I'd like you to take on a six-axis tripod robot on a floor column. It's for firms that build assembly cells for gearboxes and engines. They press in bearings and bushes, then drill and deburr at the same station, and they want one machine for all of it. We expect to build 60 a year.

It has to press straight down with 15 kN when the tool is over the middle of the pallet, and hold a 40 kg tool out level with its centre of mass 200 mm from the flange. The middle of the wrist should cover 1.4 m from side to side and 450 mm straight up and down in the centre. I want at least 0.4 m/s on that vertical stroke and 120°/s about each wrist axis. It should come back to the same point within ±0.05 mm. Tools bolt to an ISO 9409-1-100-6-M8 flange. The base may take a metre square of floor, and a 500 mm wide pallet conveyor must run past it with its centre line under the tool's middle position. The halls are 3.5 m high, and the robot should stay under 1,200 kg. Power is 400 V three-phase from a separate control cabinet, with plugs at the back of the stand. Expect oil mist and grinding dust.

We're a machine builder: we weld and machine in house, and a jobbing foundry casts for us. At this number there will be no moulds or press tools. Two fitters do the assembly, so as much as possible should go together on the bench.

The designer's answer:

**Three legs that only push and pull**

Two load cases size the machine: 15 kN upward on the tool over the pallet's middle, and 40 kg held out level, 200 mm off the flange. Dust and mist mean that every joint needs a seal.

Three legs with a two-axis pivot above and a ball below fix only three of the head's six freedoms. I could give each leg only one pivot axis, so that its own stiffness stops the head twisting. But the wrist's first axis gives 430 N m at its peak. With the balls 85 mm from the centre, that is 430 / (3 × 0.085) = 1.7 kN across each leg. At full length the ball is 654 mm beyond the leg's end, and a 35/27 mm rod would see about 400 MPa. So I add a fourth member without a drive: a steel tube, 105 mm outside and 81 inside, that slides and tilts in a gimbal but can't spin. The same torque gives it about 3 MPa of shear. It slides on two opposed size 20 roller rails.

The leg pivots lie on a 310 mm radius and the legs run from 666 to 1266 mm. With the tube plumb, the balls travel from 627 to 1205 mm below the gimbal, where buffers stop the tube: 578 mm. At 40° to the side the far leg runs out with the balls 1081 mm down. The wrist centre is 240 mm lower, so it reaches 1321 × sin 40° = 849 mm to each side.

**The leg drive**

With the tube plumb and the balls 800 mm down, the legs lean 16°, so the press asks 15 / 3 / cos 16° = 5.2 kN of each. The moving weight, about 120 kg by estimate, helps and leaves 4.8 kN, or 4.9 at the top of the stroke. A 9.5 N m motor at 3000 rpm on a 10 mm lead gives 2π × 9.5 × 0.88 / 0.01 = 5.25 kN, rated at 5.2, and 0.5 m/s. A 5 mm lead would be too slow at 0.25 m/s, and a 20 mm lead would give only 2.6 kN. The motor drives the 25 mm ball screw through a jaw coupling. A 12 N m brake behind it holds 7.5 kN.

With the leg short, 611 mm of screw hangs free below the nut. As a cantilever it would whirl at about 2900 rpm, so an acetal guide steadies its tip inside the rod.

The leg body is a 65 mm square aluminium extrusion. Its section already holds the bore, two keyways, four screw ports and a switch groove, which 180 bodies a year would otherwise need milled over 691 mm. One broach sizes the bore and keyways. The rod runs in a bronze bush behind a wiper. Each lower joint is a hardened 34 mm ball between a bronze cup and a screwed bronze ring, which is drawn up until there is no play.

Two magnetic switches per leg open 40 mm before its short end and 80 mm before its long end. While one is open, the leg keeps to 125 mm/s and rated current, so the polyurethane buffers can be small.

**Keeping the motors out of the wrist**

Wrist motors at the wrist would put 80 mm square, 125 mm long bodies beside the tool and run their cables over a roll axis that turns ±270°. I stand all three in a box on top of the tube and send their motion down three concentric shafts of 35, 20 and 10 mm. No cable crosses a wrist axis. The price is wind-up: at rated load the 10 mm shaft, 1.48 m long, twists about 1°, which the 100:1 reducer cuts to about 0.01° at the flange.

The bend axis is 137 mm behind the tool face, so the tool asks 40 × 9.81 × 0.337 = 132 N m. A 2.4 N m motor at 100:1 and 70 % gives 168 N m before the bend's own gears and belt, and I rate that axis at 160. A 50:1 reducer would leave 84. Roll needs 132 × sin 48.4° = 99 N m with the tube 40° to the side and 30° forward, against 165. The flange axis has 87 N m, enough for a tool centre 200 mm off its axis (78 N m). All are strain wave reducers. The press passes through the crossed roller bearings of roll and flange, and between them through the bend's two ball bearings, which share it with 8.6 and 6.4 kN, against static ratings of roughly 20 and 12 kN. At 10 mm off centre it tilts the flange's bearing with 150 N m, against 258 allowed.

**A column in bending**

The gimbal hangs 745 mm in front of the column's axis. That leaves 315 mm from the floor plate's edge to the conveyor's centre line, which needs 250. The press then bends the column with 15 × 0.745 = 11.2 kN m. A 340 mm square box with 12 mm walls lifts the gimbal 0.14 mm by its bending; a 200 mm box would give 0.74. The front wall must be thicker than the others, 23 mm, to take M16 threads, and no rolled tube offers that, so four S235 plates are welded. The column stands on a tapered pedestal and a plinth. The faces that carry the robot are milled after welding, because welding pulls them out of true. If weight is ignored, each front floor anchor sees 15 × 1.175 / (2 × 0.65) = 14 kN, or 57 MPa in an M20 bolt. The concrete's hold isn't shown; the anchors' depth must be worked out for the buyer's floor.

The arm in front is a ductile iron horseshoe, sand-cast. It carries three bored seats in one piece, and 60 a year justifies a pattern. Head, wrist fork and bend body are cast for the same reason. The leg forks are milled from 42CrMo4 in one piece with their 40 mm stubs, which see 240 MPa at the legs' 12 kN peak. Gimbal rings are S355, turned or milled. Sheet covers are laser-cut. Beyond the foundry's patterns and one extrusion die, no piece needs a forming tool of its own.

Motors, brakes, resolvers, ball screws, reducers, rails, bearings, gears and belts are bought.

**Cables, assembly and service**

Four sockets sit on the pedestal's rear wall. The harnesses rise inside the column and cross to the legs and the top box in free arcs, clamped at both ends. The wrist's has 1520 mm free; the farthest corner takes an estimated 1450, to be tried before release.

The stand goes up first, its column bolts tightened through a door in the pedestal. The frame follows with the rear fork, the outer gimbal ring and the front forks. The tube, built on the bench with shafts and motors, is lowered through the ring. That takes over 3.7 m of height, so the robot must reach the 3.5 m halls with its tube in place. Head and wrist go on from below, and each finished leg is screwed to its ball joint and pinned in its fork. Grease nipples serve the pivots, the ball joints and the wrist's three gear rooms. I plan on new wrist grease every 6000 h, still to be proved.

**Check against the brief**

The model that follows doesn't have the filtered air for the top box or covers for the tube's rails yet, and that holds up its release.

- Press, 15 kN straight down: met with the tube plumb and the force on its axis, at most 4.9 kN per leg against a 12 kN peak between the slow end zones. In the top zone only the rated 5.2 is left, and weighing the moving parts must confirm that margin. With the force 10 mm off the axis, one leg is at its limit at the top.
- Tool, 40 kg at 200 mm: met, 132 N m for the tool and under 10 for the wrist's own nose, of 160.
- Drilling and deburring: not shown. The buyer must name the largest drill and the hole tolerance; cutting forces and the arm's stiffness are then to be worked out.
- Width, 1.4 m: met, 1.70 m, of which 1.59 m lies outside the slow end zones.
- Vertical stroke, 450 mm: met, 578 mm, of which 495 at full speed.
- Speeds: met, 0.5 m/s, and at least 150°/s at the wrist.
- Repeatability, ±0.05 mm: to be tested. Preloaded bearings, nuts and ball joints are there for it. At full depth 0.6 m of steel screw grows 0.007 mm per kelvin, so a correction for warming has to be worked out.
- Flange: met for the bolts, pin, 63 mm pilot and the standard's 125 mm outside. At 118 mm, which the bolts alone would allow, tools couldn't centre there; 125 still lies within the 130 mm ring behind it.
- Floor: met, 860 mm square; the conveyor passes.
- Height: met, about 3.1 m with the tube and its cable at the top.
- Mass: met on an estimate of 1,040 kg; to be weighed.
- Supply: met, 400 V, with plugs at the rear.
- Mist and dust: seals, wipers and boots guard the joints, and their life is to be tested. The tube's rails still run bare, with open screw holes; they need covers and plugs. Missed at the top box, whose fan draws unfiltered air past the motors and belts. The fan must blow inward through a filter for mist and dust that still clears the frame at full tilt, and the motors' temperature must be tested with it in place. The filter's area has to be worked out for 23 m³/h, which carries off the motors' 230 W at 30 K of warming.

The weak spots are my own trade-offs. Sideways the machine is far weaker than downward: at full depth the legs' rated force gives 2 × 5.1 × 0.2685 / 1.58 = 1.7 kN at the flange to the left or right, and 5.1 × 0.465 / 1.58 = 1.5 kN fore and aft, and the bend's 160 N m holds only 160 / 0.137 = 1.2 kN across its axis, so the controller keeps side loads within what the legs and the bend can hold. Tilted far over, it can't press with the full 15 kN either. The stand yields under the press, so press depth needs a stop or a gauge. Neither is drawn; the buyer must say if the tools will carry one. At full tilt the top box passes the frame with an estimated 3.6 mm, to be checked on the first machine; if the casting's tolerance takes it up, the frame's scallops must be deepened. Frame and flange are reamed together, as are bend hub, flexspline and wrist fork, so their spares come as sets.

design.py (build123d, millimetres) builds the pieces and their assembly, and ends with product, the parts list, where each made piece names the folder of its shop programs. Its other words: bodies: what moves as one, the first standing still; joins: how the copies of a body hold; joints: a tree, each at 0 in the pose drawn; stops: copies that meet at the end of a range; loops: pins that close a linkage; couples: gears, screws, belts and cables; cables: drawn only; order: each copy with the way it comes from, and how far; show: about six seconds of the product at work; stands: false if it is held, hung or bolted down; mounted: what a wall, door or bench holds; bends: pressed aside as the other moves; yearly: how many are made in a year; spec: the ratings, loads, sizes and flows of such a product; drives: what moves each axis; tools: tool points with their payload; tolerances: datums, sizes and fits that matter, by piece. Part 1 of 5:

FILE: design.py
"""Six-axis tripod robot on a floor column: three ball-screw legs, a sliding centre tube and a shaft-driven wrist."""

import math
from functools import cache

from build123d import *


def ring(diameter, count, first=0.0):
    """Spots evenly spaced on a pitch circle."""
    return polar(diameter, [first + 360 * k / count for k in range(count)])


def polar(diameter, angles):
    return [(diameter / 2 * math.cos(math.radians(a)), diameter / 2 * math.sin(math.radians(a))) for a in angles]


def corners(x, y):
    return [(x, y), (-x, y), (-x, -y), (x, -y)]


def mirrored(spots):
    """Spots on the right, then their mirror images on the left."""
    return [*spots, *[(-x, *rest) for x, *rest in reversed(spots)]]


# ---------------------------------------------------------------- standard sizes
PITCH = {3: 0.5, 4: 0.7, 5: 0.8, 6: 1, 8: 1.25, 10: 1.5, 12: 1.75, 16: 2, 20: 2.5}
CLEAR = {3: 3.4, 4: 4.5, 5: 5.5, 6: 6.6, 8: 9, 10: 11, 12: 13.5, 16: 17.5, 20: 22}
HEAD_D = {3: 5.5, 4: 7, 5: 8.5, 6: 10, 8: 13, 10: 16, 12: 18, 16: 24, 20: 30}
SINK_D = {4: 8, 5: 9.5, 6: 11, 10: 18, 12: 20}
KEY_AF = {3: 2.5, 4: 3, 5: 4, 6: 5, 8: 6, 10: 8, 12: 10, 16: 14, 20: 17}
FINE = 1.5                      # pitch of all fine threads but the screw locknut's and the breather's
LEAD_IN = 0.5                   # chamfer on seats and spigots
EDGE_BREAK = 0.5                # on the cut edges of the stand and the top box that a hand meets
DOWEL_ZONE = 0.02               # for the position of the motor bridge's dowel holes
SLIP = 0.04                     # a pilot's clearance, off the shaft
PUSH = 0.02                     # play of a push fit, off the shaft
TIGHT = 0.02                    # interference of a press fit
K5 = 0.005                      # and of a small ball bearing on its shaft: the middle of k5
GAP = 0.1                       # between the parts of a bought unit
SHIM_T = 0.5                    # shim rings, picked at assembly to set a preload
CSK_D = 11.2                    # ISO 10642 M5
NIPPLE_D, NIPPLE_L = 5, 4       # flush grease nipples
DRAIN_M = 6                     # plugs that let the wrist's old grease and air out
FACE_STOCK = 2                  # milled off a joint face of the stand after welding
MASTER_D = 6                    # reamed holes for the pin that masters a wrist axis
# Bearings: bore, outside, width
STUB_BEARING, PIN_BEARING, THRUST_BEARING = (40, 68, 19), (20, 42, 15), (20, 47, 15)
STUB_CUP, PIN_CUP, RACE_ANGLE = 14.5, 12, 14        # ISO 355: a taper roller bearing's cup is narrower than its cone
ROLL_BEARING, PINION_BEARING, FOOT_BEARING = (35, 47, 7), (30, 42, 7), (15, 24, 5)
SHAFT_BEARING, BEND_BEARING, HUB_BEARING = (10, 22, 6), (70, 90, 10), (90, 115, 13)
PULLEY_BEARING, BEND_EDGE, HUB_EDGE = (12, 28, 8), 0.6, 1       # and the corners of the two large inner rings
STUB_SEAL, PIN_SEAL = (50, 62, 7), (20, 28, 4)
OUTER_NEEDLES, INNER_NEEDLES = (20, 26, 10), (10, 14, 10)
OUTER_BUSH, INNER_BUSH = (20, 25, 15), (10, 13, 10)

# ---------------------------------------------------------------- stand
FLOOR_W, FLOOR_T = 860, 15
ANCHORS, FOOT_WINDOW, PLINTH_WINDOW = corners(220, 220), 500, 550       # M20 floor anchors, reached through the pedestal's door and foot
PLINTH_W, PLINTH_T, PLINTH_H, PLINTH_TOP_W, PLINTH_TOP_T = 690, 12, 129, 734, 13
POST_W = 50
PLINTH_Z = FLOOR_T + PLINTH_H + PLINTH_TOP_T
FOOT_BOLTS = corners(*[PLINTH_W / 2 - PLINTH_T - POST_W / 2] * 2)
FOOT_T = 43
WALL_T, WALL_LOW, WALL_HIGH = 10, 574, 424
WALL_Z, DECK_Z, DECK_T, BAND_H = PLINTH_Z + FOOT_T, 1095, 25, 60
WALL_LEAN = math.degrees(math.atan((WALL_LOW - WALL_HIGH) / 2 / (DECK_Z - WALL_Z)))
WALL_DROP = WALL_T * math.sin(math.radians(WALL_LEAN))
WALL_L = (DECK_Z - WALL_Z - WALL_DROP) / math.cos(math.radians(WALL_LEAN))
PANEL_Y, PANEL_W, PANEL_H, PANEL_T = 200, 320, 150, 8          # connector plate on the rear wall
PANEL_SCREWS = corners(145, 60)
SOCKETS, SOCKET_BACK = [(x, 0) for x in (-100, -40, 20, 92)], -22           # legs 3, 1 and 2, and the wrist
LEG_SOCKET, WRIST_SOCKET, CODE_HOLES = 36, 50, polar(27, (210, 270, 330))
DOOR_Y, DOOR_W, DOOR_H, DOOR_T, DOOR_LAP = 610, 300, 460, 3, 25             # in the rear wall
DOOR_SCREWS = [(x, y) for x in (-138, 138) for y in (-200, 0, 200)]
EARTH, EARTH_WASHER_T, LUG_T, LUG_L = (0, -42), 0.7, 0.8, 17
WALL_EARTH, DIAPHRAGM_EARTHS, LID_EARTH = (0, 335), mirrored([(60, 136)]), (0, 100)
COLUMN_W, COLUMN_T, COLUMN_R = 340, 12, 3
COLUMN_Z, COLUMN_TOP, COLUMN_LID_T = DECK_Z + DECK_T, 2285, 6
COLUMN_FRONT_T, COLUMN_LOW = 23, COLUMN_Z + 6       # the walls end above the deck: the column stands on its foot alone
COLUMN_L = COLUMN_TOP - COLUMN_LID_T - COLUMN_LOW
COLUMN_IN, WELD_GAP, LAND_W = COLUMN_W - 2 * COLUMN_T - 0.2, 1.5, 30
DECK_SEAT, DECK_SEAT_W, DECK_SEAT_R = COLUMN_Z - FACE_STOCK, 330, 12
COLUMN_FOOT_T, DIAPHRAGM_Z, DIAPHRAGM_T = 33, 1900, 10
COLUMN_BOLTS = [*corners(120, 120), *ring(240, 4)]
BAND_SCREWS = [(x, BAND_H / 2) for x in (-110, 110)]
COLUMN_LID_SCREWS = [(s * (COLUMN_W - COLUMN_T) / 2, y) for s in (1, -1) for y in (-110, 110)]
HARNESS_D, TRUNK_D, LEG_GLAND_M, TRUNK_GLAND_M = 18, 25, 25, 32             # a leg's cable and the wrist's, and their glands' threads
FRONT_GLAND, TRUNK_GLAND, SIDE_GLAND = (135, 2252), (-135, 2252), (-40, 2190)
LID_WAY, LID_CLIP_Y = -75, -148
WAY_Y, WAY_L, WAY_W, GROMMET_T = -86, 88, 29, 1.5               # slot in the lid
CLIP_H, CLIP_SCREW = 14.5, 19   # cable clamp: height of its eye, offset of its screw

# ---------------------------------------------------------------- frame, about the centre of the gimbal
GIMBAL = Vector(0, -745, 2175)
LEG_R, BALL_R, LEG_ANGLES = 310, 85, (90, 210, 330)
PIVOTS = polar(2 * LEG_R, LEG_ANGLES)
FORK_REACH = 125                # from a leg's pivot to the frame
FORK_LEANS = (0, -14, 14)       # each fork's middle position
FLANGE_D, FLANGE_T, FLANGE_Z, FLANGE_GRIP = 340, 23, -65, 10.5
FLANGE_BOLTS = polar(300, (67.5, 112.5, 247.5, 292.5))
FLANGE_DOWELS = polar(300, (235, 305))
FRAME_BACK = -GIMBAL.Y - COLUMN_W / 2 - FLANGE_T
FRAME_TOP, FRAME_H, FRAME_DRAFT, FRAME_STOCK = 50, 170, 1.05, 5.8
ARM_IN, ARM_OUT, ARM_END, THROAT = 218, 319, PIVOTS[1][1] + FORK_REACH, LEG_R + FORK_REACH
LUG_Y, LUG_IN, LUG_OUT, THROAT_PAD = 36, 144, 198, 60
SCALLOPS, SCALLOP_R, SCALLOP_WALL = mirrored([(190, 260)]), 53, 15          # in the inner top edge of each knee
FRAME_BOLTS = mirrored([(35, 25), (90, 25), (70, -135), (25, -145)])
CHIN_BOLTS = [(x, z) for x, z in FRAME_BOLTS if z < FRAME_TOP - FRAME_H]    # these go right through
FRAME_DOWELS = mirrored([(90, -70)])
EYES = mirrored([(PIVOTS[2][0], 72)])
EYE_PAD, EYE_SEAT, EYE_STOCK = 34, FRAME_TOP + 2, 3                         # a cast pad, milled flat, under each eye's collar
BRACKET_IN, BRACKET_OUT, BRACKET_H = 141, 187, 88
BRACKET_BOLTS = [(166, 32), (166, -32)]
BRACKET_DOWELS = [(176, 14), (176, -14)]                                    # a round pin and a diamond pin
BRACKET_DOWEL, BRACKET_DOWEL_PROUD = (8, 20), 9
FORK_IN, CHEEK_T, FORK_H, FORK_TIP, FORK_THROAT, FORK_BASE = 52, 26, 60, 30, 87, 114
CAP_D, CAP_T, CAP_SPIGOT = 98, 10, 2
CAP_ANGLES, CAP_PCD = (70, 110, 250, 290), 82
STUB_SPACER, STUB_SHOULDER, STUB_RELIEF, STUB_FILLET = 36, 60, 65, 1        # the abutments of a cup's back and front
STUB_SEAT = CAP_SPIGOT + 2 * STUB_BEARING[2] + STUB_SPACER + SHIM_T
STUB_END = STUB_SEAT + 10
CONE_PROUD = STUB_BEARING[2] - STUB_CUP
STUB_NIPPLES = [(x, y + FORK_REACH + STUB_SEAT + 5) for x, y in PIVOTS]     # behind the rear bearing
PIN_SHOULDER, PIN_HEAD_T = 6, 5.5   # a pin's seat to its bearing; its head
PIN_TOP = PIN_SHOULDER + PIN_BEARING[2] + PIN_HEAD_T
PIN_O_RING, PIN_GROOVE, PIN_GROOVE_Z, PIN_NIPPLE = (39, 1.5), (39.5, 2), PIN_TOP - 2.1, [(16, 0)]
PIN_THREAD, PIN_PILOT, PIN_THREAD_END, PIN_TAP = 14, 2, 18.2, 21
PIN_RELIEF, RELIEF_W, PIN_DOG, PIN_END = 11.7, 2, 12, 23
PIN_HOLE, SOCKET_DEPTH = 34, 8      # behind a pin's bearing; of a key socket
RING_D, RING_BORE, RING_H, RING_FLAT = 284, 226, 68, 140
RING_RELIEFS, RING_RELIEF_D = mirrored([(52, 58)]), 80                      # scallops in the top of the ring's rear wall, for the top box's lower edges
INNER_H, INNER_END, INNER_BOSS = 64, 103, 112

# ---------------------------------------------------------------- legs, along each from its pivot
LEG_MIN, LEG_STROKE, SCREW_LEAD = 666, 600, 10
BODY_W, BODY_R, BODY_BORE, BODY_TOP, BODY_FOOT = 65, 7, 54, 188, -503
PORTS = corners(24, 24)
KEYWAY_W, KEYWAY_R, BODY_PILOT = 8, 30.3, 55
TRUNNION_W, TRUNNION_D, TRUNNION_H = 102, 73, 60
BLOCK_H, BLOCK_FLOOR, BODY_SPIGOT = 45, 7, 4
TOP_BUFFER, FOOT_BUFFER, BUFFER_ROOM = (27, 43, 12), (37, 46, 20), 51       # bore, outside, height; the pocket that each bulges in
ADAPTOR_Z, ADAPTOR_D, ADAPTOR_H, ADAPTOR_FLOOR = BODY_TOP + BLOCK_H, 88, 92, 12
THRUST_Z = BODY_TOP + BLOCK_FLOOR
LOCKNUT_Z = THRUST_Z + 2 * THRUST_BEARING[2]
MOTOR_Z, MOTOR_W, MOTOR_CORNER, MOTOR_FLANGE, MOTOR_L, MOTOR_SPIGOT = ADAPTOR_Z + ADAPTOR_H, 103, 134, 10, 210, 95
MOTOR_BOLTS = ring(115, 4, 45)
LEG_COUPLING, COUPLING_Z = (40, 25, 16), 244        # diameter, hub, jaws
HOUSING_Z, HOUSING_H, HOUSING_FLOOR, HOUSING_BACK, HOUSING_ROOM = MOTOR_Z + MOTOR_L, 55, 6, 90, 92
BRAKE_D, BRAKE_H, BRAKE_BOLTS = 80, 36, ring(68, 4, 45)
LID_Z, LID_H, LID_BOLTS, LID_GRIP = HOUSING_Z + HOUSING_H, 45, corners(44, 38), 37
RESOLVER_D, RESOLVER_H, RESOLVER_Z = 52, 16, LID_Z + 36
TOP_Z, TOP_D, TOP_H, TOP_BOLTS, TOP_GRIP = LID_Z + LID_H, 72, 20, ring(62, 3, 90), 13
LEG_GLAND, LEG_GLAND_AF, LEG_CLIP_X = (33, 72), 30, 26         # 23 from the motor: room for a slotted socket of 41 round the gland
LEAD_D, LEAD_GLAND, LEAD_GLAND_M = 2.2, (4, 81.5), 8           # the end switches' two-core lead
BOND_AT, BOND_WASHER_T, BOND_REACH, BOND_H = (13, 66), 0.5, 8, 10           # earth stud in the terminal chamber, and its upright lugs
MOTOR_PLUG, MOTOR_PLUG_D, MOTOR_PLUG_H = (15, 44), 12, 14                   # on the motor's rear face
SCREW_WAY, MOTOR_PILOT, RESOLVER_WAY, LID_TONGUE, CARRIER_ROOM = 36, 40, 46, 4, 33
BOARD_AT, BOARD_W, BOARD_D, BOARD_T, BOARD_LIFT = (-18, 65), 48, 30, 1.6, 8
BOARD_HOLES, BOARD_PLUGS = [(-20, 0), (20, 0)], [(6, 9), (-5, -8), (10, -8), (19, -8)]
BOARD_POSTS = [(BOARD_AT[0] + x, BOARD_AT[1] + y) for x, y in BOARD_HOLES]
COLLAR_W, COLLAR_H, SLEEVE_D, SLEEVE_END = 76, 42, 53, 109
BREATHER_Z, BREATHER_D, BREATHER_L, ROD_VENT, ROD_VENT_D = -11, 10, 10, 36, 4
BUSH_D, BUSH_L, WIPER_D, WIPER_H = 41, 50, 45, 7
NIPPLE_Z = WIPER_H + BUSH_L / 2 - SLEEVE_END
ROD_D, ROD_BORE, ROD_THREAD, ROD_FOOT = 35, 27, 20, 21
NUT_TOP, NUT_D, NUT_L, NUT_NOSE, NUT_THREAD = 840, 43, 50, 13, 40           # from the ball's centre
CARRIER_D, CARRIER_GUIDE, CARRIER_WEB, CARRIER_L = 52.6, 63, 68, 88         # from the nut's top
WEAR_RINGS, WEAR_W, WEAR_D = (-11.5, -61.3), 5.8, 51
KEY_Z, KEY_L, KEY_W, KEY_H, KEY_FLOOR = -33.5, 42, KEYWAY_W - SLIP, 6.5, 23.5
# At this length of the leg, the carrier's port lies behind the body's service hole: a stepped pin masters the leg there, and a pointed nozzle greases the nut.
LEG_SERVICE, SERVICE_D, NUT_PORT, KEY_FEED = 900, 8, 4, 1.5
SERVICE_Z = NUT_TOP - LEG_SERVICE + KEY_Z
# Two magnets on the carrier, one north and one south outward, flip a latching switch in the body's groove as they pass. One opens 40 before the
# leg's short end; the other 80 before its long end, which is 40 before any leg can draw the tube on to its buffers.
MAGNET_D, MAGNET_T, MAGNET_Z, MAGNET_FLOOR, MAGNET_ANGLE = 6, 3, (-19, -47), 23.1, 64
GROOVE_X, GROOVE_W, SWITCH_L, END_ZONES = 15, 4.2, 25, (40, 80)
SWITCH_Z = (NUT_TOP + MAGNET_Z[1] - LEG_MIN - END_ZONES[0], NUT_TOP + MAGNET_Z[0] - LEG_MIN - LEG_STROKE + END_ZONES[1])
ROD_L = NUT_TOP - CARRIER_WEB - ROD_FOOT
SCREW_D, SCREW_FOOT, GUIDE_H = 25, -500, 16
BALL_D, STUD_SEAT, STUD_LEAN, STUD_END = 34, 26, 15, 47
BALL_FLAT, STUD_NECK, STUD_PAD_D, BOOT_BORE = 14, PIN_BEARING[0] - SLIP, 64, 18.8
SOCKET_D, SOCKET_TOP, SOCKET_FOOT, SEAT_THREAD = 52, 42, -14, 42
SOCKET_AF, SOCKET_FLATS, KEY_WAY, LOCK_Z = 46, 26, 14, -8.5
CUP_D, CUP_FOOT, CUP_TOP = 39, 3, 18
SEAT_D, SEAT_FOOT, SEAT_TAKE_UP, SEAT_NOTCH = 50, -19, 1, 5

# ---------------------------------------------------------------- centre tube and top box, along the tube from the gimbal
TUBE_TILT, BALL_DROP, WRIST_DROP = 3.3, 800, 1040
TUBE_D, TUBE_BORE, TUBE_TOP, TUBE_FOOT = 105, 81, 449, -840
TUBE_BOLTS, TUBE_DOWEL = ring(93, 8, 22.5), [(46.5, 0)]
TUBE_SPIGOT, TUBE_SPIGOT_L, TUBE_PILOT, TUBE_PILOT_L = 104.2, 23, 81.8, 4   # ground on its foot and in its top
TUBE_PLAY = 0.1                 # of both; a dowel at each end takes the torque
RAIL_W, RAIL_H, RAIL_SEAT, RAIL_FOOT, RAIL_L, RAIL_GRIP = 20, 15.5, 50, -255, 700, 7
RAIL_ROOM = 0.3                 # a rail lies against the left shoulder of its seat, and has this room at the right
RAIL_HOLES = [(0, RAIL_FOOT + 20 + 60 * k) for k in range(12)]
# Roller carriages: C 21 kN, C0 47 kN, 480 Nm static in pitch. At 40 degrees of side tilt the roll's peak gives each 180 Nm and 3.4 kN, a static safety
# of 2.2; the payload held out sideways there gives a life of 12000 km. They sit low in the ring, so that the box comes down to its buffers.
CARRIAGE_W, CARRIAGE_L, CARRIAGE_BODY, CARRIAGE_Z = 44, 86, 58, -7
CARRIAGE_TOP, CARRIAGE_PATTERN, CARRIAGE_GRIP = RAIL_SEAT + 30, corners(16, 18), 10
CARRIAGE_HOLES = [(x, CARRIAGE_Z + z) for x, z in CARRIAGE_PATTERN]
FITTING_T = 2.8                 # ground to the gap that is measured behind the rear carriage
STEADY_Z, STEADY_H, ROLL_WAY = -290, 24, 42
STEADY_D, STEADY_NECK, STEADY_GROOVE, STEADY_SCREW_L = 80, 76, 8.2, 12
TUBE_BUFFERS, TUBE_BUFFER_D, TUBE_BUFFER_H = corners(42, 60), 20, 12        # under the box, over the inner ring
SLIDE_END = TUBE_TOP - TUBE_BUFFER_H - INNER_H / 2
BOX_W, BOX_FRONT, BOX_H, BOX_T, BOX_BEND = 110, -72, 238, 1.5, 2
BOX_BACK = 218
BOX_FLOOR_T, BOX_GLAND, GLAND_HOLE = 14, (0, 100), TRUNK_GLAND_M + 0.5
BOX_SCREWS, BOX_EARTH, BOX_PLUG, BOX_PLUG_D = [(x, BOX_FLOOR_T / 2) for x in (-26, 26)], (0, 200), (0, -56), 12
ELBOW_KNEE, ELBOW_L, ELBOW_TURN = 14, 26, 210       # the box's gland leans 45 degrees, to the front left
HATCH, HATCH_WINDOW, HATCH_FRAME_T = (-56, 204, 104, 233), (-42, 196, 119, 218), 3      # y and z of their edges, on the right side
HATCH_T, HATCH_SCREWS, HATCH_WASHER_T = 2, [(y, z) for y in (-48, 74, 196) for z in (111, 226)], 0.5
FAN_AT, FAN_W, FAN_T, FAN_BOLTS, VENT_W, VENT_PITCH = (163, 185), 60, 25, corners(25, 25), 4, 8
BRIDGE_Z, BRIDGE_W, BRIDGE_FRONT, BRIDGE_BACK = TUBE_TOP + BOX_FLOOR_T, 104, -62, 213
BRIDGE_BOLTS = mirrored([(45, -39), (45, 85), (45, 170)])
BRIDGE_DOWELS = [(44, 108), (-44, 134)]
BRIDGE_STEPS, BELT_WINDOW, BRIDGE_EARTHS = (126, 41), (-20, 30), mirrored([(8, -51)])
SLIDE_T, SLIDE_SCREWS, BELT_SET = 10, corners(46, 25), 2.5                  # a belt motor's slide, and its travel each way
SERVO_W, SERVO_L, SERVO_FLANGE, SERVO_SPIGOT, SERVO_SHAFT, SERVO_BOLTS = 80, 125, 8, 70, 30, ring(90, 4, 45)
SERVO_AT = [(170, 495), (85, 511), (0, 553)]        # roll, bend, flange: y and height of the face
TOP_TEETH, TOP_PULLEY_W, BELT_PITCH, BELT_W, BELT_T = 36, 14, 5, 9, 1.7
PULLEY_Z = [z - SERVO_SHAFT for y, z in SERVO_AT[:2]]
BRIDGE_LEVELS = [z - SLIDE_T - BRIDGE_Z for y, z in SERVO_AT[:2]]
TOP_COUPLING = (30, 11, 13)
TOP_COUPLING_Z = SERVO_AT[2][1] - SERVO_SHAFT - TOP_COUPLING[1] - TOP_COUPLING[2]

# ---------------------------------------------------------------- wrist, about its centre
SEAM_Z, HEAD_TOP, CAST_STOCK = 111, 222, 3
HEAD_ROWS = [(107, 83, 83), (137, 82, 83), (167, 76, 86), (197, 72, 93), (227, 71, 100)]    # height, radius between and at the ears
HEAD_SEAT, HEAD_FLOOR, HEAD_BORE = WRIST_DROP + TUBE_FOOT, 189, 60
ROLL_FACE, ROLL_FLANGE, ROLL_SEAT, ROLL_TOP = 130, 132, 152, 182
ROLL_D, ROLL_PILOT, ROLL_OUT, ROLL_RECESS, SEAL_D, SEAL_H = 142, 122, 100, 60, 145, 13
ROLL_RACE, ROLL_BOLTS = 111, ring(132, 12, 15)                              # pitch circle of its crossed rollers
FORK_BOLTS, FORK_BOLT_Z = polar(84, (50, 77, 103, 130, 230, 257, 283, 310)), 94
HOUSING_SINK, PINION_Z = 3, 115
WRIST_R, WRIST_GAP, CHEEK_X, COVER_T, HOOD_T, BELT_ROOM = 64, 66.5, 85, 22, 21.5, 19.5
ROOF = [(0, 66.5), (20, 66.5), (39, 85.5), (90, 104)]                       # underside of the fork's bridge
CROSS_Z, CROSS_D, CROSS_FLAT, CROSS_IN, CROSS_OUT = 92.5, 10, 4, 14, 103.5
CROSS_BEARINGS, FLOAT = (40, 74), 0.5       # the outer bearing locates a cross shaft, the inner one floats
SHAFT_CLIP, PULLEY_CLIP = (23, 1), (29, 1)                                  # circlips: groove and ring
CROSS_COLLAR, CROSS_BODY, SHAFT_WAY, GEAR_FLAT_END = 13, 15, 18, 36
SIDE_TEETH, SIDE_PULLEY_X, SIDE_PULLEY_W, SIDE_BELT_W, BELT_WAY = 20, 86, 17.5, 15, 18
# A roller on an eccentric presses on the back of each side belt: 290 long at mid throw, 288.3 to 293.2 at its ends.
ROLLER_AT, ROLLER_D, ROLLER_BORE, THROW, ECCENTRIC_H = (61, 16.2), 26, 15, 3, 13
ROLLER_SCREW = [(ROLLER_AT[0] + THROW, ROLLER_AT[1])]
MODULE, BIG_MITRE, SMALL_MITRE, MITRE_HUB = 1.25, (30, 7, 22.5), (20, 5, 15), 9.5           # teeth, face, apex to back
GEAR_FLOOR, GEAR_PIT, FOOT_RELIEF, BEND_SHOULDER, NOSE_BORE = 76.5, 72, 20, 84, 41
UNIT_D, UNIT_L, UNIT_CASE, UNIT_OUT, UNIT_PILOT = 110, 40, 30, 86, 44       # size 25 reducer
UNIT_RACE, UNIT_BOLTS, OUTPUT_BOLTS = 85, ring(102, 12, 15), ring(77, 8, 22.5)          # pitch circle of its crossed rollers
BEND_FACE, NOSE_FACE, NOSE_END = 66, 110, 86
BEND_SEAT, SPLINE_W, FLEX_D, FLEX_BOSS, FLEX_BOLTS, FLEX_GRIP = 22, 20, 82, 12, ring(46, 8, 22.5), 10   # size 32 gear set
BEND_BOLTS = polar(99, [side * a for side in (1, -1) for a in range(30, 180, 30)])
BAFFLE_T, GENERATOR_HUB = 1, 16             # between the gear set and the mitre gears
SPLINE_Z = BEND_SEAT + BAFFLE_T
FLEX_RIM = SPLINE_Z + 1.5
HUB_NOSE, HUB_BOSS, HUB_TIP, HUB_SLEEVE, HUB_PILOT = 32, 34, 38, 84, 96
HUB_PCD, HUB_DOWEL = 107, (6, 16)
FLEX_DOWELS, HUB_DOWELS = ring(50, 4), ring(HUB_PCD, 2, 105)
JOURNAL_SHOULDER, JOURNAL_TIP = 76, 36
# Each of the wrist's three gear rooms has a nipple at the rear and a drain plug: in the barrel at these x, in the fork's bridge at this y and z
BARREL_PORTS, BRIDGE_PORT, PORT_SPOT = (-20, 46.5), (30, 81), 8
PINION_BEARINGS, SLEEVE_RIM, SLEEVE_RIM_T = (40, 61), 48, 3                 # along the nose
ROLL_MASTER, BEND_MASTER, TOOL_MASTER = [(0, 77.5)], polar(104, [120]), [(-50, 0)]
HUB_D, HUB_T, HUB_BOLTS, OUTPUT_GRIP = 120, 7, ring(HUB_PCD, 6, 30) + ring(HUB_PCD, 3), 12
COVER_BOLTS, COVER_GRIP, COVER_SPIGOT = ring(HUB_PCD, 3, 60), 15, 2
BEND_RACE_X = CHEEK_X - COVER_SPIGOT - SHIM_T - BEND_BEARING[2]
HOOD_BOLTS, HOOD_GRIP, HOOD_START, HOOD_R = [(72, 47), (72, -47)], 12, 26, 5
HOOD_OUTLINE = [(0, -WRIST_R), (74, -WRIST_R, 30), (SEAM_Z + 4, -20, 18), (SEAM_Z + 4, 20, 18), (74, WRIST_R, 30), (0, WRIST_R)]
TRUNNION_BOLTS, TRUNNION_GRIP = ring(55, 4, 45), 15
NOSE_RING_D, NOSE_RING_END, NOSE_RING_GRIP = 130, 2, 5
TOOL_D, TOOL_T, TOOL_RECESS = 125, 27, 8
TOOL_HOLES, TOOL_DOWEL, TOOL_PILOT = ring(100, 6, 30), [(50, 0)], 63        # ISO 9409-1-100-6-M8
RATIO = 100
# Drive shafts, of g6 shafting: outside, bore, flat from the axis, foot and top along the tube, length of the flat at each
ROLL_SHAFT = (35, OUTER_BUSH[1] + 0.2, 16, 150 - WRIST_DROP, PULLEY_Z[0] + TOP_PULLEY_W, 34, 16)
BEND_SHAFT = (20, INNER_BUSH[1] + 0.2, 9, 113 - WRIST_DROP, PULLEY_Z[1] + TOP_PULLEY_W, 20, 14)
TOOL_SHAFT = (10, 0, 4, 73.5 - WRIST_DROP, TOP_COUPLING_Z + TOP_COUPLING[1], 9, 11)
NOSE_TAPER, FLAT_LEAD = (0.45, 2), 1
# Spacer tubes stack the floating bushes between the needle bearings: outside, wall, length. On its thirds, the flange shaft would whirl at 5400 rpm; it runs at 3330.
OUTER_SPACER, INNER_SPACER = (OUTER_BUSH[1], 1.5, 666.8), (INNER_BUSH[1], 1, 460.5)
OUTER_SPACER_Z = [ROLL_SHAFT[3] + OUTER_NEEDLES[2] + k * (OUTER_SPACER[2] + OUTER_BUSH[2]) for k in range(2)]
INNER_SPACER_Z = [BEND_SHAFT[3] + INNER_NEEDLES[2] + k * (INNER_SPACER[2] + INNER_BUSH[2]) for k in range(3)]

# ---------------------------------------------------------------- where the links stand
FACING = {"+X": Rot(0, 90, 0), "-X": Rot(0, -90, 0), "+Y": Rot(-90, 0, 0), "-Y": Rot(90, 0, 0), "+Z": Rot(0, 0, 0), "-Z": Rot(180, 0, 0)}


def on(side, level, spots=((0, 0),)):
    """Places on the face that looks toward side; a spot gives the other two coordinates in x, y, z order."""
    k = "XYZ".index(side[1])
    return [Pos(*spot[:k], level, *spot[k:]) * FACING[side] for spot in spots]


def point(place, x=0, y=0, z=0):
    return (place * Pos(x, y, z)).position


def way(place, x=0, y=0, z=0):
    return point(place, x, y, z) - point(place)


def up(z):
    return Pos(0, 0, z)


FRAME = Location(GIMBAL)
TUBE = FRAME * Rot(TUBE_TILT, 0, 0)
WRIST = TUBE * up(-WRIST_DROP)
BALLS = [point(TUBE, x, y, -BALL_DROP) for x, y in polar(2 * BALL_R, LEG_ANGLES)]
SPANS = [point(FRAME, *pivot) - ball for pivot, ball in zip(PIVOTS, BALLS)]
FORKS = [FRAME * Pos(*pivot) * Rot(0, math.degrees(math.atan2(s.X, s.Z)), 0) for pivot, s in zip(PIVOTS, SPANS)]
LEGS = [fork * Rot(-math.degrees(math.asin(s.Y / s.length)), 0, 0) for fork, s in zip(FORKS, SPANS)]
RODS = [leg * up(-s.length) for leg, s in zip(LEGS, SPANS)]
# On the column, looking out: the glands of legs 3 and 1, and of the wrist
COLUMN_GLANDS = [*on("-Y", -COLUMN_W / 2, [FRONT_GLAND]), *on("+X", COLUMN_W / 2, [SIDE_GLAND]), *on("-Y", -COLUMN_W / 2, [TRUNK_GLAND])]
# On the frame, looking out of each stub's bore
STUB_BORES = [Pos(x, y + FORK_REACH, 0) * Rot(0, lean, 0) * FACING["-Y"] for (x, y), lean in zip(PIVOTS, FORK_LEANS)]
# On the tube, looking out of the steady's four screws
STEADY_SCREWS = [Rot(0, 0, 90 * k) * on("+X", TUBE_D / 2, [(0, STEADY_Z + STEADY_H / 2)])[0] for k in range(4)]
# On the head, at the centre of each ball
STUDS = [Rot(0, 0, a) * Pos(BALL_R, 0, WRIST_DROP - BALL_DROP) * Rot(0, STUD_LEAN, 0) for a in LEG_ANGLES]
# On the wrist, looking out along the bend axis with x toward the tube; and looking out of the nose
RIGHT, LEFT = (Plane((0, 0, 0), x_dir=(0, 0, 1), z_dir=(s, 0, 0)).location for s in (1, -1))
NOSE = FACING["-Z"]
CROSS_SHAFTS = [RIGHT * Pos(CROSS_Z, 0, 0), LEFT * Pos(CROSS_Z, 0, 0), RIGHT, LEFT]
# On the bend body and the fork, looking out of the grease ports
BARREL_FILLS, BARREL_DRAINS = (on(side, WRIST_R, [(x, 0) for x in BARREL_PORTS]) for side in ("+Y", "+Z"))
BRIDGE_FILL, BRIDGE_DRAIN = (on(side, s * BRIDGE_PORT[0], [(0, BRIDGE_PORT[1])])[0] for side, s in (("+Y", 1), ("-Y", -1)))
# On the nut carrier, looking out of the magnets' pockets
MAGNET_SEATS = [Rot(0, 0, MAGNET_ANGLE) * place for place in on("+X", MAGNET_FLOOR, [(0, z) for z in MAGNET_Z])]


# ---------------------------------------------------------------- features
def sketch(points):
    """A face through corners (x, y), or (x, y, r): rounded with r, or chamfered by -r."""
    edges, ends = [], []
    for k, (x, y, *size) in enumerate(points):
        here, r = Vector(x, y), size[0] if size else 0
        a, b = ((Vector(*points[j][:2]) - here).normalized() for j in (k - 1, (k + 1) % len(points)))
        half = math.radians(a.get_angle(b)) / 2
        back = r / math.tan(half) if r > 0 else -r
        ends.append((here + a * back, here + b * back))
        if r > 0:
            edges.append(Edge.make_three_point_arc(ends[-1][0], here + (a + b).normalized() * (r / math.sin(half) - r), ends[-1][1]))
        elif r:
            edges.append(Edge.make_line(*ends[-1]))
    edges += [Edge.make_line(ends[k - 1][1], ends[k][0]) for k in range(len(ends)) if (ends[k - 1][1] - ends[k][0]).length > 1e-6]
    face = Face(Wire(edges))
    return face if face.normal_at().Z > 0 else -face


def rectangle(x0, x1, y0, y1, r=0):
    return [(x0, y0, r), (x1, y0, r), (x1, y1, r), (x0, y1, r)]


def square(width, r=0):
    return rectangle(-width / 2, width / 2, -width / 2, width / 2, r)


def slot(width, length):
    return rectangle(-width / 2, width / 2, -length / 2, length / 2, width / 2)


def hexagon(across):
    return ring(across / math.cos(math.radians(30)), 6)


def prism(points, z0, z1, at=Location(), mode=Mode.ADD, taper=0):
    """An outline extruded from z0 to z1."""
    extrude(at * up(z0) * sketch(points), abs(z1 - z0), dir=way(at, z=math.copysign(1, z1 - z0)), taper=taper, mode=mode)


def turned(*points, at=(Location(),), mode=Mode.ADD):
    """A half section of corners (diameter, z) or (diameter, z, chamfer), revolved about z at each place."""
    body = Solid.revolve(Rot(90, 0, 0) * sketch([(d / 2, z, *(-c for c in edge)) for d, z, *edge in points]), 360, Axis.Z)
    with Locations(*at):
        add(body, mode=mode)


def disc(d, z0, z1, bore=0, edge=0, at=(Location(),), mode=Mode.ADD):
    inner = edge if bore else 0
    turned((bore, z0, inner), (d, z0, edge), (d, z1, edge), (bore, z1, inner), at=at, mode=mode)


def bored(places, *steps, lead=0.0):
    """A hole of flat-bottomed steps (diameter, depth) into each place, with a lead-in at its mouth."""
    points, depth = [(0, 0)], 0
    for d, deeper in steps:
        points += [(d + 2 * lead, 0), (d, -lead)] if lead and not depth else [(d, -depth)]
        points.append((d, -deeper))
        depth = deeper
    turned(*points, (0, -depth), at=places, mode=Mode.SUBTRACT)


def break_edges(edges):
    chamfer(edges, EDGE_BREAK)


def border(part, end=-1):
    """The outer edges of a plate's top face; with end 0, of its underside."""
    return part.faces().sort_by(Axis.Z)[end].outer_wire().edges()


def flanks(part, end=-1):
    """The two long edges of a wall's outer face; with end 0, of its inner face."""
    return border(part, end).sort_by(SortBy.LENGTH)[-2:]


def housing(bearing):
    """The bore for an outer ring. It slides in H7 where the inner ring is pressed on; else it is pressed into N7, and a pin bearing's cup tighter."""
    if bearing in (STUB_BEARING, SHAFT_BEARING, PULLEY_BEARING, FOOT_BEARING, BEND_BEARING):
        return bearing[1]
    return bearing[1] - (0.025 if bearing == PIN_BEARING else 0.015)


def core_d(m, pitch=None):
    return round(m - (pitch or PITCH[m]), 1)


def tapped(places, m, depth):
    """A blind thread, drilled three pitches deeper."""
    bored(places, (m, depth), (core_d(m), depth + 3 * PITCH[m]))


def sunk(places, m, thickness, grip):
    """A counterbored clearance hole that leaves grip under the head."""
    bored(places, (SINK_D[m], thickness - grip), (CLEAR[m], thickness))


def countersunk(places, thickness):
    """For an ISO 10642 M5 screw."""
    bored(places, (CLEAR[5], thickness), lead=(CSK_D - CLEAR[5]) / 2)


def pin_bearing_seat(places, thickness):
    """Takes a pivot pin's seal, bearing and head from outside; the bearing lies against a shoulder."""
    seat = thickness - PIN_SHOULDER + 1
    bored(places, (housing(PIN_BEARING), seat), (PIN_HOLE, seat + 1), (PIN_SEAL[1], thickness + 3), lead=LEAD_IN)


def pin_thread(places, depth, through=0):
    """Pilot and thread for a pivot pin."""
    bored(places, (PIN_BEARING[0], PIN_PILOT), (PIN_THREAD, depth), *([(core_d(PIN_THREAD, FINE), through)] if through else []), lead=LEAD_IN)


def key_socket(z, across=KEY_AF[12], depth=SOCKET_DEPTH):
    """A broached hexagon over a drilled pilot with room for the chips."""
    bored(on("+Z", z), (across + 0.2, depth + 3))
    prism(hexagon(across), z - depth, z, mode=Mode.SUBTRACT)


def flat(x, z0, z1):
    """A flat on the +x side of a shaft."""
    prism(rectangle(x, x + 20, -20, 20), z0, z1, mode=Mode.SUBTRACT)


def flat_bore(d, x, z0, z1):
    """The bore for a shaft with that flat."""
    half = math.sqrt(d * d / 4 - x * x)
    outline = Wire([Edge.make_three_point_arc((x, half, z0), (-d / 2, 0, z0), (x, -half, z0)), Edge.make_line((x, -half, z0), (x, half, z0))])
    extrude(Face(outline), z1 - z0, dir=(0, 0, 1), mode=Mode.SUBTRACT)


def mouth(d, z):
    """A lead-in on the round part of such a bore, at its upper end."""
    turned((d, z - 0.8), (d + 1.6, z), (d, z), mode=Mode.SUBTRACT)


def vents(y0, count, z, length):
    """A row of upright slots, too narrow for a finger."""
    for k in range(count):
        prism(slot(VENT_W, length), -1, HATCH_FRAME_T, at=Pos(y0 + k * VENT_PITCH, z), mode=Mode.SUBTRACT)


# ================================================================ stand
def make_floor_plate():
    with BuildPart() as p:
        prism(square(FLOOR_W, 6), 0, FLOOR_T)
        break_edges(border(p))
        bored(on("+Z", FLOOR_T, ANCHORS), (24, FLOOR_T))
    return p.part


def make_plinth_wall():
    with BuildPart() as p:
        prism(rectangle(-PLINTH_W / 2, PLINTH_W / 2 - PLINTH_T, 0, PLINTH_H), 0, PLINTH_T)
        break_edges(border(p) + border(p, 0))
    return p.part


def make_plinth_post():
    with BuildPart() as p:
        prism(square(POST_W), 0, PLINTH_H)
        tapped(on("+Z", PLINTH_H), 20, 40)
    return p.part


def make_plinth_top():
    """Faced after welding."""
    with BuildPart() as p:
        prism(square(PLINTH_TOP_W, 6), 0, PLINTH_TOP_T)
        break_edges(border(p) + border(p, 0))
        prism(square(PLINTH_WINDOW, 20), 0, PLINTH_TOP_T, mode=Mode.SUBTRACT)
        bored(on("+Z", PLINTH_TOP_T, FOOT_BOLTS), (CLEAR[20], PLINTH_TOP_T))
    return p.part


def make_pedestal_foot():
    """Faced underneath after welding."""
    with BuildPart() as p:
        prism(square(PLINTH_W, 10), 0, FOOT_T)
        break_edges(border(p) + border(p, 0))
        prism(square(FOOT_WINDOW, 25), 0, FOOT_T, mode=Mode.SUBTRACT)
        bored(on("+Z", FOOT_T, FOOT_BOLTS), (CLEAR[20], FOOT_T))
    return p.part


def wall_outline(inset=0.0):
    return mirrored([(WALL_LOW / 2 - inset, 0), (WALL_HIGH / 2 - inset, WALL_L)])


def make_pedestal_front():
    with BuildPart() as p:
        prism(wall_outline(), -WALL_T, 0)
        break_edges(border(p) + flanks(p, 0))
    return p.part


def make_pedestal_side():
    with BuildPart() as p:
        prism(wall_outline(WALL_T + 0.2), -WALL_T, 0)
        break_edges(border(p))
    return p.part


def make_pedestal_rear():
    with BuildPart() as p:
        prism(wall_outline(), -WALL_T, 0)
        break_edges(border(p) + flanks(p, 0))
        prism(rectangle(-130, 130, PANEL_Y - 55, PANEL_Y + 55, 15), -WALL_T, 0, mode=Mode.SUBTRACT)
        bored(on("+Z", 0, [(x, PANEL_Y + y) for x, y in PANEL_SCREWS]), (6, WALL_T))
        prism(door_outline(DOOR_LAP, 30), -WALL_T, 0, at=Pos(0, DOOR_Y), mode=Mode.SUBTRACT)
        bored(on("+Z", 0, [WALL_EARTH, *[(x, DOOR_Y + y) for x, y in DOOR_SCREWS]]), (6, WALL_T))
    return p.part


def door_outline(inset, r):
    return rectangle(inset - DOOR_W / 2, DOOR_W / 2 - inset, inset - DOOR_H / 2, DOOR_H / 2 - inset, r)


def make_pedestal_door():
    """Gives a wrench its way to the column's bolts and the floor anchors"""
    with BuildPart() as p:
        prism(door_outline(0, 12), 0, DOOR_T)
        break_edges(border(p))
        bored(on("+Z", DOOR_T, DOOR_SCREWS), (CLEAR[6], DOOR_T))
    return p.part


def make_connector_plate():
    with BuildPart() as p:
        prism(rectangle(-PANEL_W / 2, PANEL_W / 2, -PANEL_H / 2, PANEL_H / 2, 8), 0, PANEL_T)
        break_edges(border(p))
        bored(on("+Z", PANEL_T, SOCKETS[:3]), (LEG_SOCKET + 0.5, PANEL_T))
        bored(on("+Z", PANEL_T, SOCKETS[3:]), (WRIST_SOCKET + 0.5, PANEL_T))
        bored(on("+Z", PANEL_T, PANEL_SCREWS), (CLEAR[6], PANEL_T))
        bored(on("+Z", PANEL_T, [EARTH]), (6, PANEL_T))
    return p.part


def make_pedestal_deck():
    """The column's seat is milled after welding."""
    with BuildPart() as p:
        prism(square(WALL_HIGH, 3), 0, DECK_T)
        prism(square(DECK_SEAT_W, DECK_SEAT_R), DECK_T - FACE_STOCK, DECK_T, mode=Mode.SUBTRACT)
        bored(on("+Z", DECK_T), (170, DECK_T))
        bored(on("+Z", DECK_T, COLUMN_BOLTS), (CLEAR[16], DECK_T))
    return p.part


def make_pedestal_band():
    with BuildPart() as p:
        prism(square(WALL_HIGH, 3), 0, BAND_H)
        prism(square(COLUMN_W + 4, COLUMN_R), 0, BAND_H, mode=Mode.SUBTRACT)
        break_edges(p.faces().filter_by(Axis.Z).edges())
        bored([Rot(0, 0, 90 * k) * at for k in range(4) for at in on("+Y", WALL_HIGH / 2, BAND_SCREWS)], (16, (WALL_HIGH - COLUMN_W) / 2), lead=LEAD_IN)
    return p.part


def make_column_front():
    """Its whole face is milled after welding, square to the foot."""
    flange_z = GIMBAL.Z + FLANGE_Z - COLUMN_LOW
    with BuildPart() as p:
        prism(rectangle(-COLUMN_W / 2, COLUMN_W / 2, 0, COLUMN_L), -COLUMN_FRONT_T, 0)
        break_edges(flanks(p) + flanks(p, 0))
        bored(on("+Z", 0, [(x, flange_z + z) for x, z in FLANGE_BOLTS]), (16, COLUMN_FRONT_T))
        bored(on("+Z", 0, [(x, flange_z + z) for x, z in FLANGE_DOWELS]), (10, COLUMN_FRONT_T))
        for (x, z), m in ((FRONT_GLAND, LEG_GLAND_M), (TRUNK_GLAND, TRUNK_GLAND_M)):
            bored(on("+Z", 0, [(x, z - COLUMN_LOW)]), (m, COLUMN_FRONT_T))
    return p.part


def column_side(sense, glands=()):
    """From the front plate to the rear face; sense is 1 where its x runs rearward."""
    with BuildPart() as p:
        prism(rectangle(sense * (COLUMN_FRONT_T - COLUMN_W / 2), sense * COLUMN_W / 2, 0, COLUMN_L), -COLUMN_T, 0)
        break_edges(flanks(p))
        tapped(on("+Y", COLUMN_L, [(y, -COLUMN_T / 2) for _, y in COLUMN_LID_SCREWS[:2]]), 5, 12)
        for y, z in glands:
            bored(on("+Z", 0, [(y, z - COLUMN_LOW)]), (LEG_GLAND_M, COLUMN_T))
    return p.part


def make_column_right():
    return column_side(1, [SIDE_GLAND])


def make_column_left():
    return column_side(-1)


def make_column_rear():
    with BuildPart() as p:
        prism(rectangle(COLUMN_T - COLUMN_W / 2, COLUMN_W / 2 - COLUMN_T, 0, COLUMN_L), -COLUMN_T, 0)
    return p.part


def bulkhead_outline():
    """A land in the middle of each edge holds a wall of the column at its weld gap. The front wall is the thick one."""
    out, edge, half = COLUMN_IN / 2, COLUMN_IN / 2 - WELD_GAP, LAND_W / 2
    side = [(edge, -half - 10), (out, -half), (out, half), (edge, half + 10), (edge, edge)]
    spots = [(point(Rot(0, 0, 90 * k), x, y), 5 if x == y else 0) for k in range(4) for x, y in side]
    return [(spot.X, spot.Y + (COLUMN_FRONT_T - COLUMN_T) * (spot.Y < -edge / 2), r) for spot, r in spots]


def make_column_foot():
    """Stands proud of the walls, and is faced after welding."""
    with BuildPart() as p:
        prism(bulkhead_outline(), 0, COLUMN_FOOT_T)
        bored(on("+Z", COLUMN_FOOT_T), (170, COLUMN_FOOT_T))
        bored(on("+Z", COLUMN_FOOT_T, COLUMN_BOLTS), (16, COLUMN_FOOT_T))
    return p.part


def make_diaphragm():
    with BuildPart() as p:
        prism(bulkhead_outline(), 0, DIAPHRAGM_T)
        prism(square(230, 40), 0, DIAPHRAGM_T, mode=Mode.SUBTRACT)
        bored(on("+Z", DIAPHRAGM_T, DIAPHRAGM_EARTHS), (6, DIAPHRAGM_T))
    return p.part


def make_column_lid():
    with BuildPart() as p:
        prism(square(COLUMN_W, COLUMN_R), 0, COLUMN_LID_T)
        break_edges(border(p))
        prism(slot(WAY_W, WAY_L), 0, COLUMN_LID_T, at=Pos(LID_WAY, WAY_Y), mode=Mode.SUBTRACT)
        bored(on("+Z", COLUMN_LID_T, [(LID_WAY - CLIP_SCREW, LID_CLIP_Y)]), (4, COLUMN_LID_T))
        bored(on("+Z", COLUMN_LID_T, [LID_EARTH]), (6, COLUMN_LID_T))
        countersunk(on("+Z", COLUMN_LID_T, COLUMN_LID_SCREWS), COLUMN_LID_T)
    return p.part

# ================================================================ frame and gimbals
def make_frame_flange():
    """Milled flat on both faces."""
    with BuildPart() as p:
        disc(FLANGE_D, 0, FLANGE_T, edge=EDGE_BREAK)
        bored(on("+Z", FLANGE_T, FLANGE_BOLTS), (CLEAR[16], FLANGE_T))
        bored(on("+Z", FLANGE_T, FLANGE_DOWELS), (10, FLANGE_T))
        bored(on("+Z", FLANGE_T, [(x, z - FLANGE_Z) for x, z in FRAME_DOWELS]), (10, FLANGE_T))
        sunk(on("-Z", 0, [(x, z - FLANGE_Z) for x, z in FRAME_BOLTS]), 12, FLANGE_T, FLANGE_GRIP)
    return p.part


def scallops(wall=0):
    """Cuts a cone of 90 degrees, point down from the frame's top, at each knee; with a wall, the cone that lies so far behind it."""
    r = SCALLOP_R + wall * math.sqrt(2)
    turned((0, 0), (2 * r, 0), (0, -r), at=on("+Z", FRAME_TOP, SCALLOPS), mode=Mode.SUBTRACT)


@cache
def frame_casting():
    """The horseshoe as cast: flat back on top, ribbed pockets underneath, stock on its four machined faces and on the eyes' pads.
    A scallop in each knee lets the top box's rear corner pass when the tube's foot swings fully forward and to the side."""
    foot, back, front = FRAME_TOP - FRAME_H, FRAME_BACK + FRAME_STOCK, ARM_END - FRAME_STOCK
    plan = mirrored([(122, back, 10), (130, 530, 20), (ARM_OUT, 275, 60), (ARM_OUT, front, 10), (ARM_IN, front, 10), (ARM_IN, LUG_Y - FRAME_STOCK, 6),
                     (LUG_IN, LUG_Y - FRAME_STOCK, 8), (LUG_IN, 80, 20), (ARM_IN, 105, 15), (ARM_IN, 250, 60), (88, THROAT - FRAME_STOCK, 20)])
    arm = [(ARM_IN + 15, 80, 16), (ARM_OUT - 15, 80, 16), (ARM_OUT - 15, 254, 16), (ARM_IN + 15, 240, 16)]
    slant = [(226, 266, 16), (293, 283, 16), (124, 510, 16), (58, 510, 16), (58, 488, 16)]
    toe, throat = rectangle(ARM_IN + 19, ARM_OUT - 19, 16, 110, 16), rectangle(-42, 42, THROAT + 16, 510, 14)
    chin = [(-112, foot + 10), (-110, -170, 45), (110, -170, 45), (112, foot + 10)]
    with BuildPart() as p:
        prism(plan, FRAME_TOP, foot, taper=FRAME_DRAFT)
        turned((0, FRAME_TOP), (EYE_PAD, FRAME_TOP), (EYE_PAD - 7, EYE_SEAT + EYE_STOCK), (0, EYE_SEAT + EYE_STOCK), at=on("+Z", 0, EYES))
        prism([(front - 5, -38), (front - 5, foot - 1), (ARM_END + 30, foot - 1)], -ARM_OUT - 5, ARM_OUT + 5, at=Plane.YZ.location, mode=Mode.SUBTRACT)
        for side in (1, -1):
            prism([(side * x, y) for x, y in [(LUG_IN - 5, -55), (ARM_IN - 14, -65), (ARM_IN + 4, foot - 1), (LUG_IN - 5, foot - 1)]], -125, 0,
                  at=Plane.XZ.location, mode=Mode.SUBTRACT)
        with BuildPart(mode=Mode.ADD):
            prism(chin, -back, -495, at=Plane.XZ.location)
            prism([(back - 3, foot + 10), (back - 4.2, -171), (518, -171), (512, foot + 10)], -120, 120, at=Plane.YZ.location, mode=Mode.INTERSECT)
        scallops()
        for outline, top in ((arm, FRAME_TOP - 22), (slant, FRAME_TOP - 22), (toe, -50), (throat, -50)):
            with BuildPart(mode=Mode.SUBTRACT) as pocket:
                prism(outline, foot - 1, top, taper=1.6)
                if outline is slant:
                    scallops(SCALLOP_WALL)
                fillet(pocket.faces().filter_by(lambda face: face.normal_at().Z > 0.5).edges(), 6)
                if outline is not throat:
                    mirror(about=Plane.YZ)
    return p.part


def make_frame():
    with BuildPart() as p:
        add(frame_casting())
        prism(rectangle(-140, 140, FRAME_BACK, FRAME_BACK + 20), -180, 60, mode=Mode.SUBTRACT)
        prism(rectangle(-330, 330, ARM_END - 20, ARM_END), -180, 60, mode=Mode.SUBTRACT)
        prism(rectangle(-LUG_OUT, LUG_OUT, LUG_Y - 20, LUG_Y), -180, 60, mode=Mode.SUBTRACT)
        prism(rectangle(-THROAT_PAD, THROAT_PAD, THROAT - 20, THROAT), -180, 60, mode=Mode.SUBTRACT)
        bored(STUB_BORES, (housing(STUB_BEARING), STUB_SEAT - CONE_PROUD), (STUB_RELIEF, STUB_END + 2), lead=LEAD_IN)
        tapped([bore * at for bore in STUB_BORES for at in on("+Z", 0, polar(CAP_PCD, CAP_ANGLES))], 6, 14)
        tapped(on("-Y", LUG_Y, mirrored(BRACKET_BOLTS)), 10, 18)
        bored(on("-Y", LUG_Y, mirrored(BRACKET_DOWELS)), (8, 12))
        tapped(on("+Y", FRAME_BACK, [bolt for bolt in FRAME_BOLTS if bolt not in CHIN_BOLTS]), 12, 23)
        bored(on("+Y", FRAME_BACK, CHIN_BOLTS), (12, 45))
        bored(on("+Y", FRAME_BACK, FRAME_DOWELS), (10, 18))
        prism(rectangle(-330, 330, ARM_END, THROAT), EYE_SEAT, 60, mode=Mode.SUBTRACT)
        tapped(on("+Z", EYE_SEAT, EYES), 12, 23)
        bored(on("+Z", FRAME_TOP, STUB_NIPPLES), (NIPPLE_D, NIPPLE_L + 2), (core_d(NIPPLE_D), FRAME_TOP))
    return p.part


def make_leg_fork():
    """In one piece with its stub, whose locknut preloads the bearings. At the peak of 12 kN the stub sees 240 MPa, and the front bearing half its static rating."""
    out, d, root, seat_end = FORK_IN + CHEEK_T, STUB_BEARING[0], FORK_REACH + CAP_SPIGOT, FORK_REACH + STUB_SEAT
    with BuildPart() as p:
        prism(mirrored([(out, FORK_BASE, 30), (out, -FORK_TIP, 3), (FORK_IN, -FORK_TIP, 3), (FORK_IN, FORK_THROAT, 12)]), -FORK_H / 2, FORK_H / 2)
        turned((0, FORK_BASE), (STUB_SEAL[0], FORK_BASE), (STUB_SEAL[0], root, 1), (d + 0.03, root, -STUB_FILLET), (d + 0.03, seat_end - 2),
               (d, seat_end - 1.5), (d, FORK_REACH + STUB_END, 1), (0, FORK_REACH + STUB_END), at=on("+Y", 0))
        pin_bearing_seat([*on("+X", out), *on("-X", -out)], CHEEK_T)
    return p.part


def make_stub_spacer():
    with BuildPart() as p:
        disc(STUB_BEARING[1] - 0.2, 0, STUB_SPACER, bore=STUB_SHOULDER, edge=LEAD_IN)
    return p.part


def make_stub_cap():
    """Holds the seal. Its spigot reaches past the cage to the front cup, and clamps cups, spacer and shim on the bore's shoulder: the shim is
    picked 0.05 thicker than the pocket leaves."""
    spigot, reach, seal, lip = STUB_BEARING[1] - 0.1, CAP_SPIGOT + CONE_PROUD, STUB_SEAL[1], CAP_T - STUB_SEAL[2]
    with BuildPart() as p:
        turned((seal, CAP_T, LEAD_IN), (CAP_D, CAP_T, 1), (CAP_D, 0), (spigot, 0), (spigot, -reach, 0.3), (STUB_RELIEF, -reach), (STUB_RELIEF, -1),
               (STUB_SHOULDER - 2, -1), (STUB_SHOULDER - 2, lip), (seal, lip))
        sunk(on("+Z", CAP_T, polar(CAP_PCD, CAP_ANGLES)), 6, CAP_T, 3.5)
    return p.part


def make_pivot_pin():
    """z = 0 on the face that it is screwed into, up to its pilot's shoulder. Its head preloads the bearing through a shim, which is changed by
    pushing the cone off by hand. An O-ring seals the head, and grease from the nipple in it passes the rollers and leaves by the inner seal."""
    d, neck, head = PIN_BEARING[0], PIN_SHOULDER + PIN_BEARING[2] + SHIM_T, PIN_BEARING[1] - 0.3
    with BuildPart() as p:
        turned((0, -PIN_END), (PIN_DOG - SLIP, -PIN_END, LEAD_IN), (PIN_DOG - SLIP, -PIN_THREAD_END), (PIN_THREAD, 1 - PIN_THREAD_END),
               (PIN_THREAD, -PIN_PILOT), (d - SLIP, -PIN_PILOT, 0.3), (d - SLIP, 0), (d, 1), (d, neck),
               (28, neck), (28, neck + 0.8), (head, neck + 0.8), (head, PIN_TOP, 0.3), (0, PIN_TOP))
        disc(PIN_THREAD, -PIN_PILOT - RELIEF_W, -PIN_PILOT, bore=PIN_RELIEF, mode=Mode.SUBTRACT)
        disc(head, PIN_GROOVE_Z - PIN_GROOVE[1] / 2, PIN_GROOVE_Z + PIN_GROOVE[1] / 2, bore=PIN_GROOVE[0], mode=Mode.SUBTRACT)
        bored(on("+Z", PIN_TOP, PIN_NIPPLE), (NIPPLE_D, PIN_TOP - neck))
        key_socket(PIN_TOP)
    return p.part


def make_gimbal_bracket():
    """Drawn as the right one; the left one is the same, turned over."""
    with BuildPart() as p:
        prism([(LUG_Y, -BRACKET_H / 2), (LUG_Y, BRACKET_H / 2), (ARM_END, BRACKET_H / 2, 3), (ARM_END, -BRACKET_H / 2, 3)], BRACKET_IN,
              BRACKET_OUT, at=Plane.YZ.location)
        pin_bearing_seat(on("+X", BRACKET_OUT), BRACKET_OUT - BRACKET_IN)
        sunk(on("-Y", ARM_END, BRACKET_BOLTS), 10, LUG_Y - ARM_END, 55)
        bored(on("+Y", LUG_Y, BRACKET_DOWELS), (8, 11))
    return p.part


def make_outer_ring():
    wall = RING_FLAT - RING_BORE / 2
    with BuildPart() as p:
        disc(RING_D, -RING_H / 2, RING_H / 2, bore=RING_BORE, edge=1.5)
        prism(square(2 * RING_FLAT), -RING_H, RING_H, mode=Mode.INTERSECT)
        pin_thread([*on("+X", RING_FLAT), *on("-X", -RING_FLAT)], wall + 1)
        pin_bearing_seat([*on("+Y", RING_FLAT), *on("-Y", -RING_FLAT)], wall)
        bored(on("+Y", RING_FLAT, RING_RELIEFS), (RING_RELIEF_D, RING_FLAT))
    return p.part


def make_inner_ring():
    """Carries the front carriage directly and the rear one on a fitting plate; hidden inside the outer ring"""
    half = CARRIAGE_W / 2 + 9
    opening = mirrored([(half, -CARRIAGE_TOP, 8.5), (half, -56, 5), (56, -28, 30), (56, 28, 30), (half, 56, 5), (half, CARRIAGE_TOP + FITTING_T, 8.5)])
    with BuildPart() as p:
        prism(mirrored([(28, -INNER_END, 4), (68, -45, 30), (68, 45, 30), (28, INNER_END, 4)]), -INNER_H / 2, INNER_H / 2)
        prism(opening, -INNER_H / 2, INNER_H / 2, mode=Mode.SUBTRACT)
        for side, s, plate in (("+Y", 1, FITTING_T), ("-Y", -1, 0)):
            disc(26, 0, INNER_BOSS - INNER_END, at=on(side, s * INNER_END))
            pin_thread(on(side, s * INNER_BOSS), PIN_TAP, through=INNER_BOSS - CARRIAGE_TOP)
            sunk(on(side, s * INNER_END, CARRIAGE_HOLES), 5, INNER_END - CARRIAGE_TOP - plate, CARRIAGE_GRIP - plate)
    return p.part


def make_fitting_plate():
    """Takes up the tolerances of both guides, their seats and the ring, so that the carriages keep their own preload"""
    with BuildPart() as p:
        prism(rectangle(-CARRIAGE_W / 2, CARRIAGE_W / 2, -25, 25, 2), 0, FITTING_T)
        bored(on("+Z", FITTING_T, CARRIAGE_PATTERN), (CLEAR[5], FITTING_T))
    return p.part


# ================================================================ legs
@cache
def body_section(stock=0.0):
    """A bore with two keyways, four screw ports, and a groove at the rear for the end switches. The extrusion has stock in the bore and keyways, which a broach takes out."""
    with BuildSketch() as s:
        RectangleRounded(BODY_W, BODY_W, BODY_R)
        Circle(BODY_BORE / 2 - stock, mode=Mode.SUBTRACT)
        RectangleRounded(KEYWAY_W - 2 * stock, 2 * (KEYWAY_R - stock), 0.4, mode=Mode.SUBTRACT)
        with Locations(*PORTS):
            Circle(core_d(6) / 2, mode=Mode.SUBTRACT)
        with Locations((GROOVE_X, BODY_W / 2)):
            RectangleRounded(GROOVE_W, 2 * GROOVE_W, 0.4, mode=Mode.SUBTRACT)
    return s.sketch
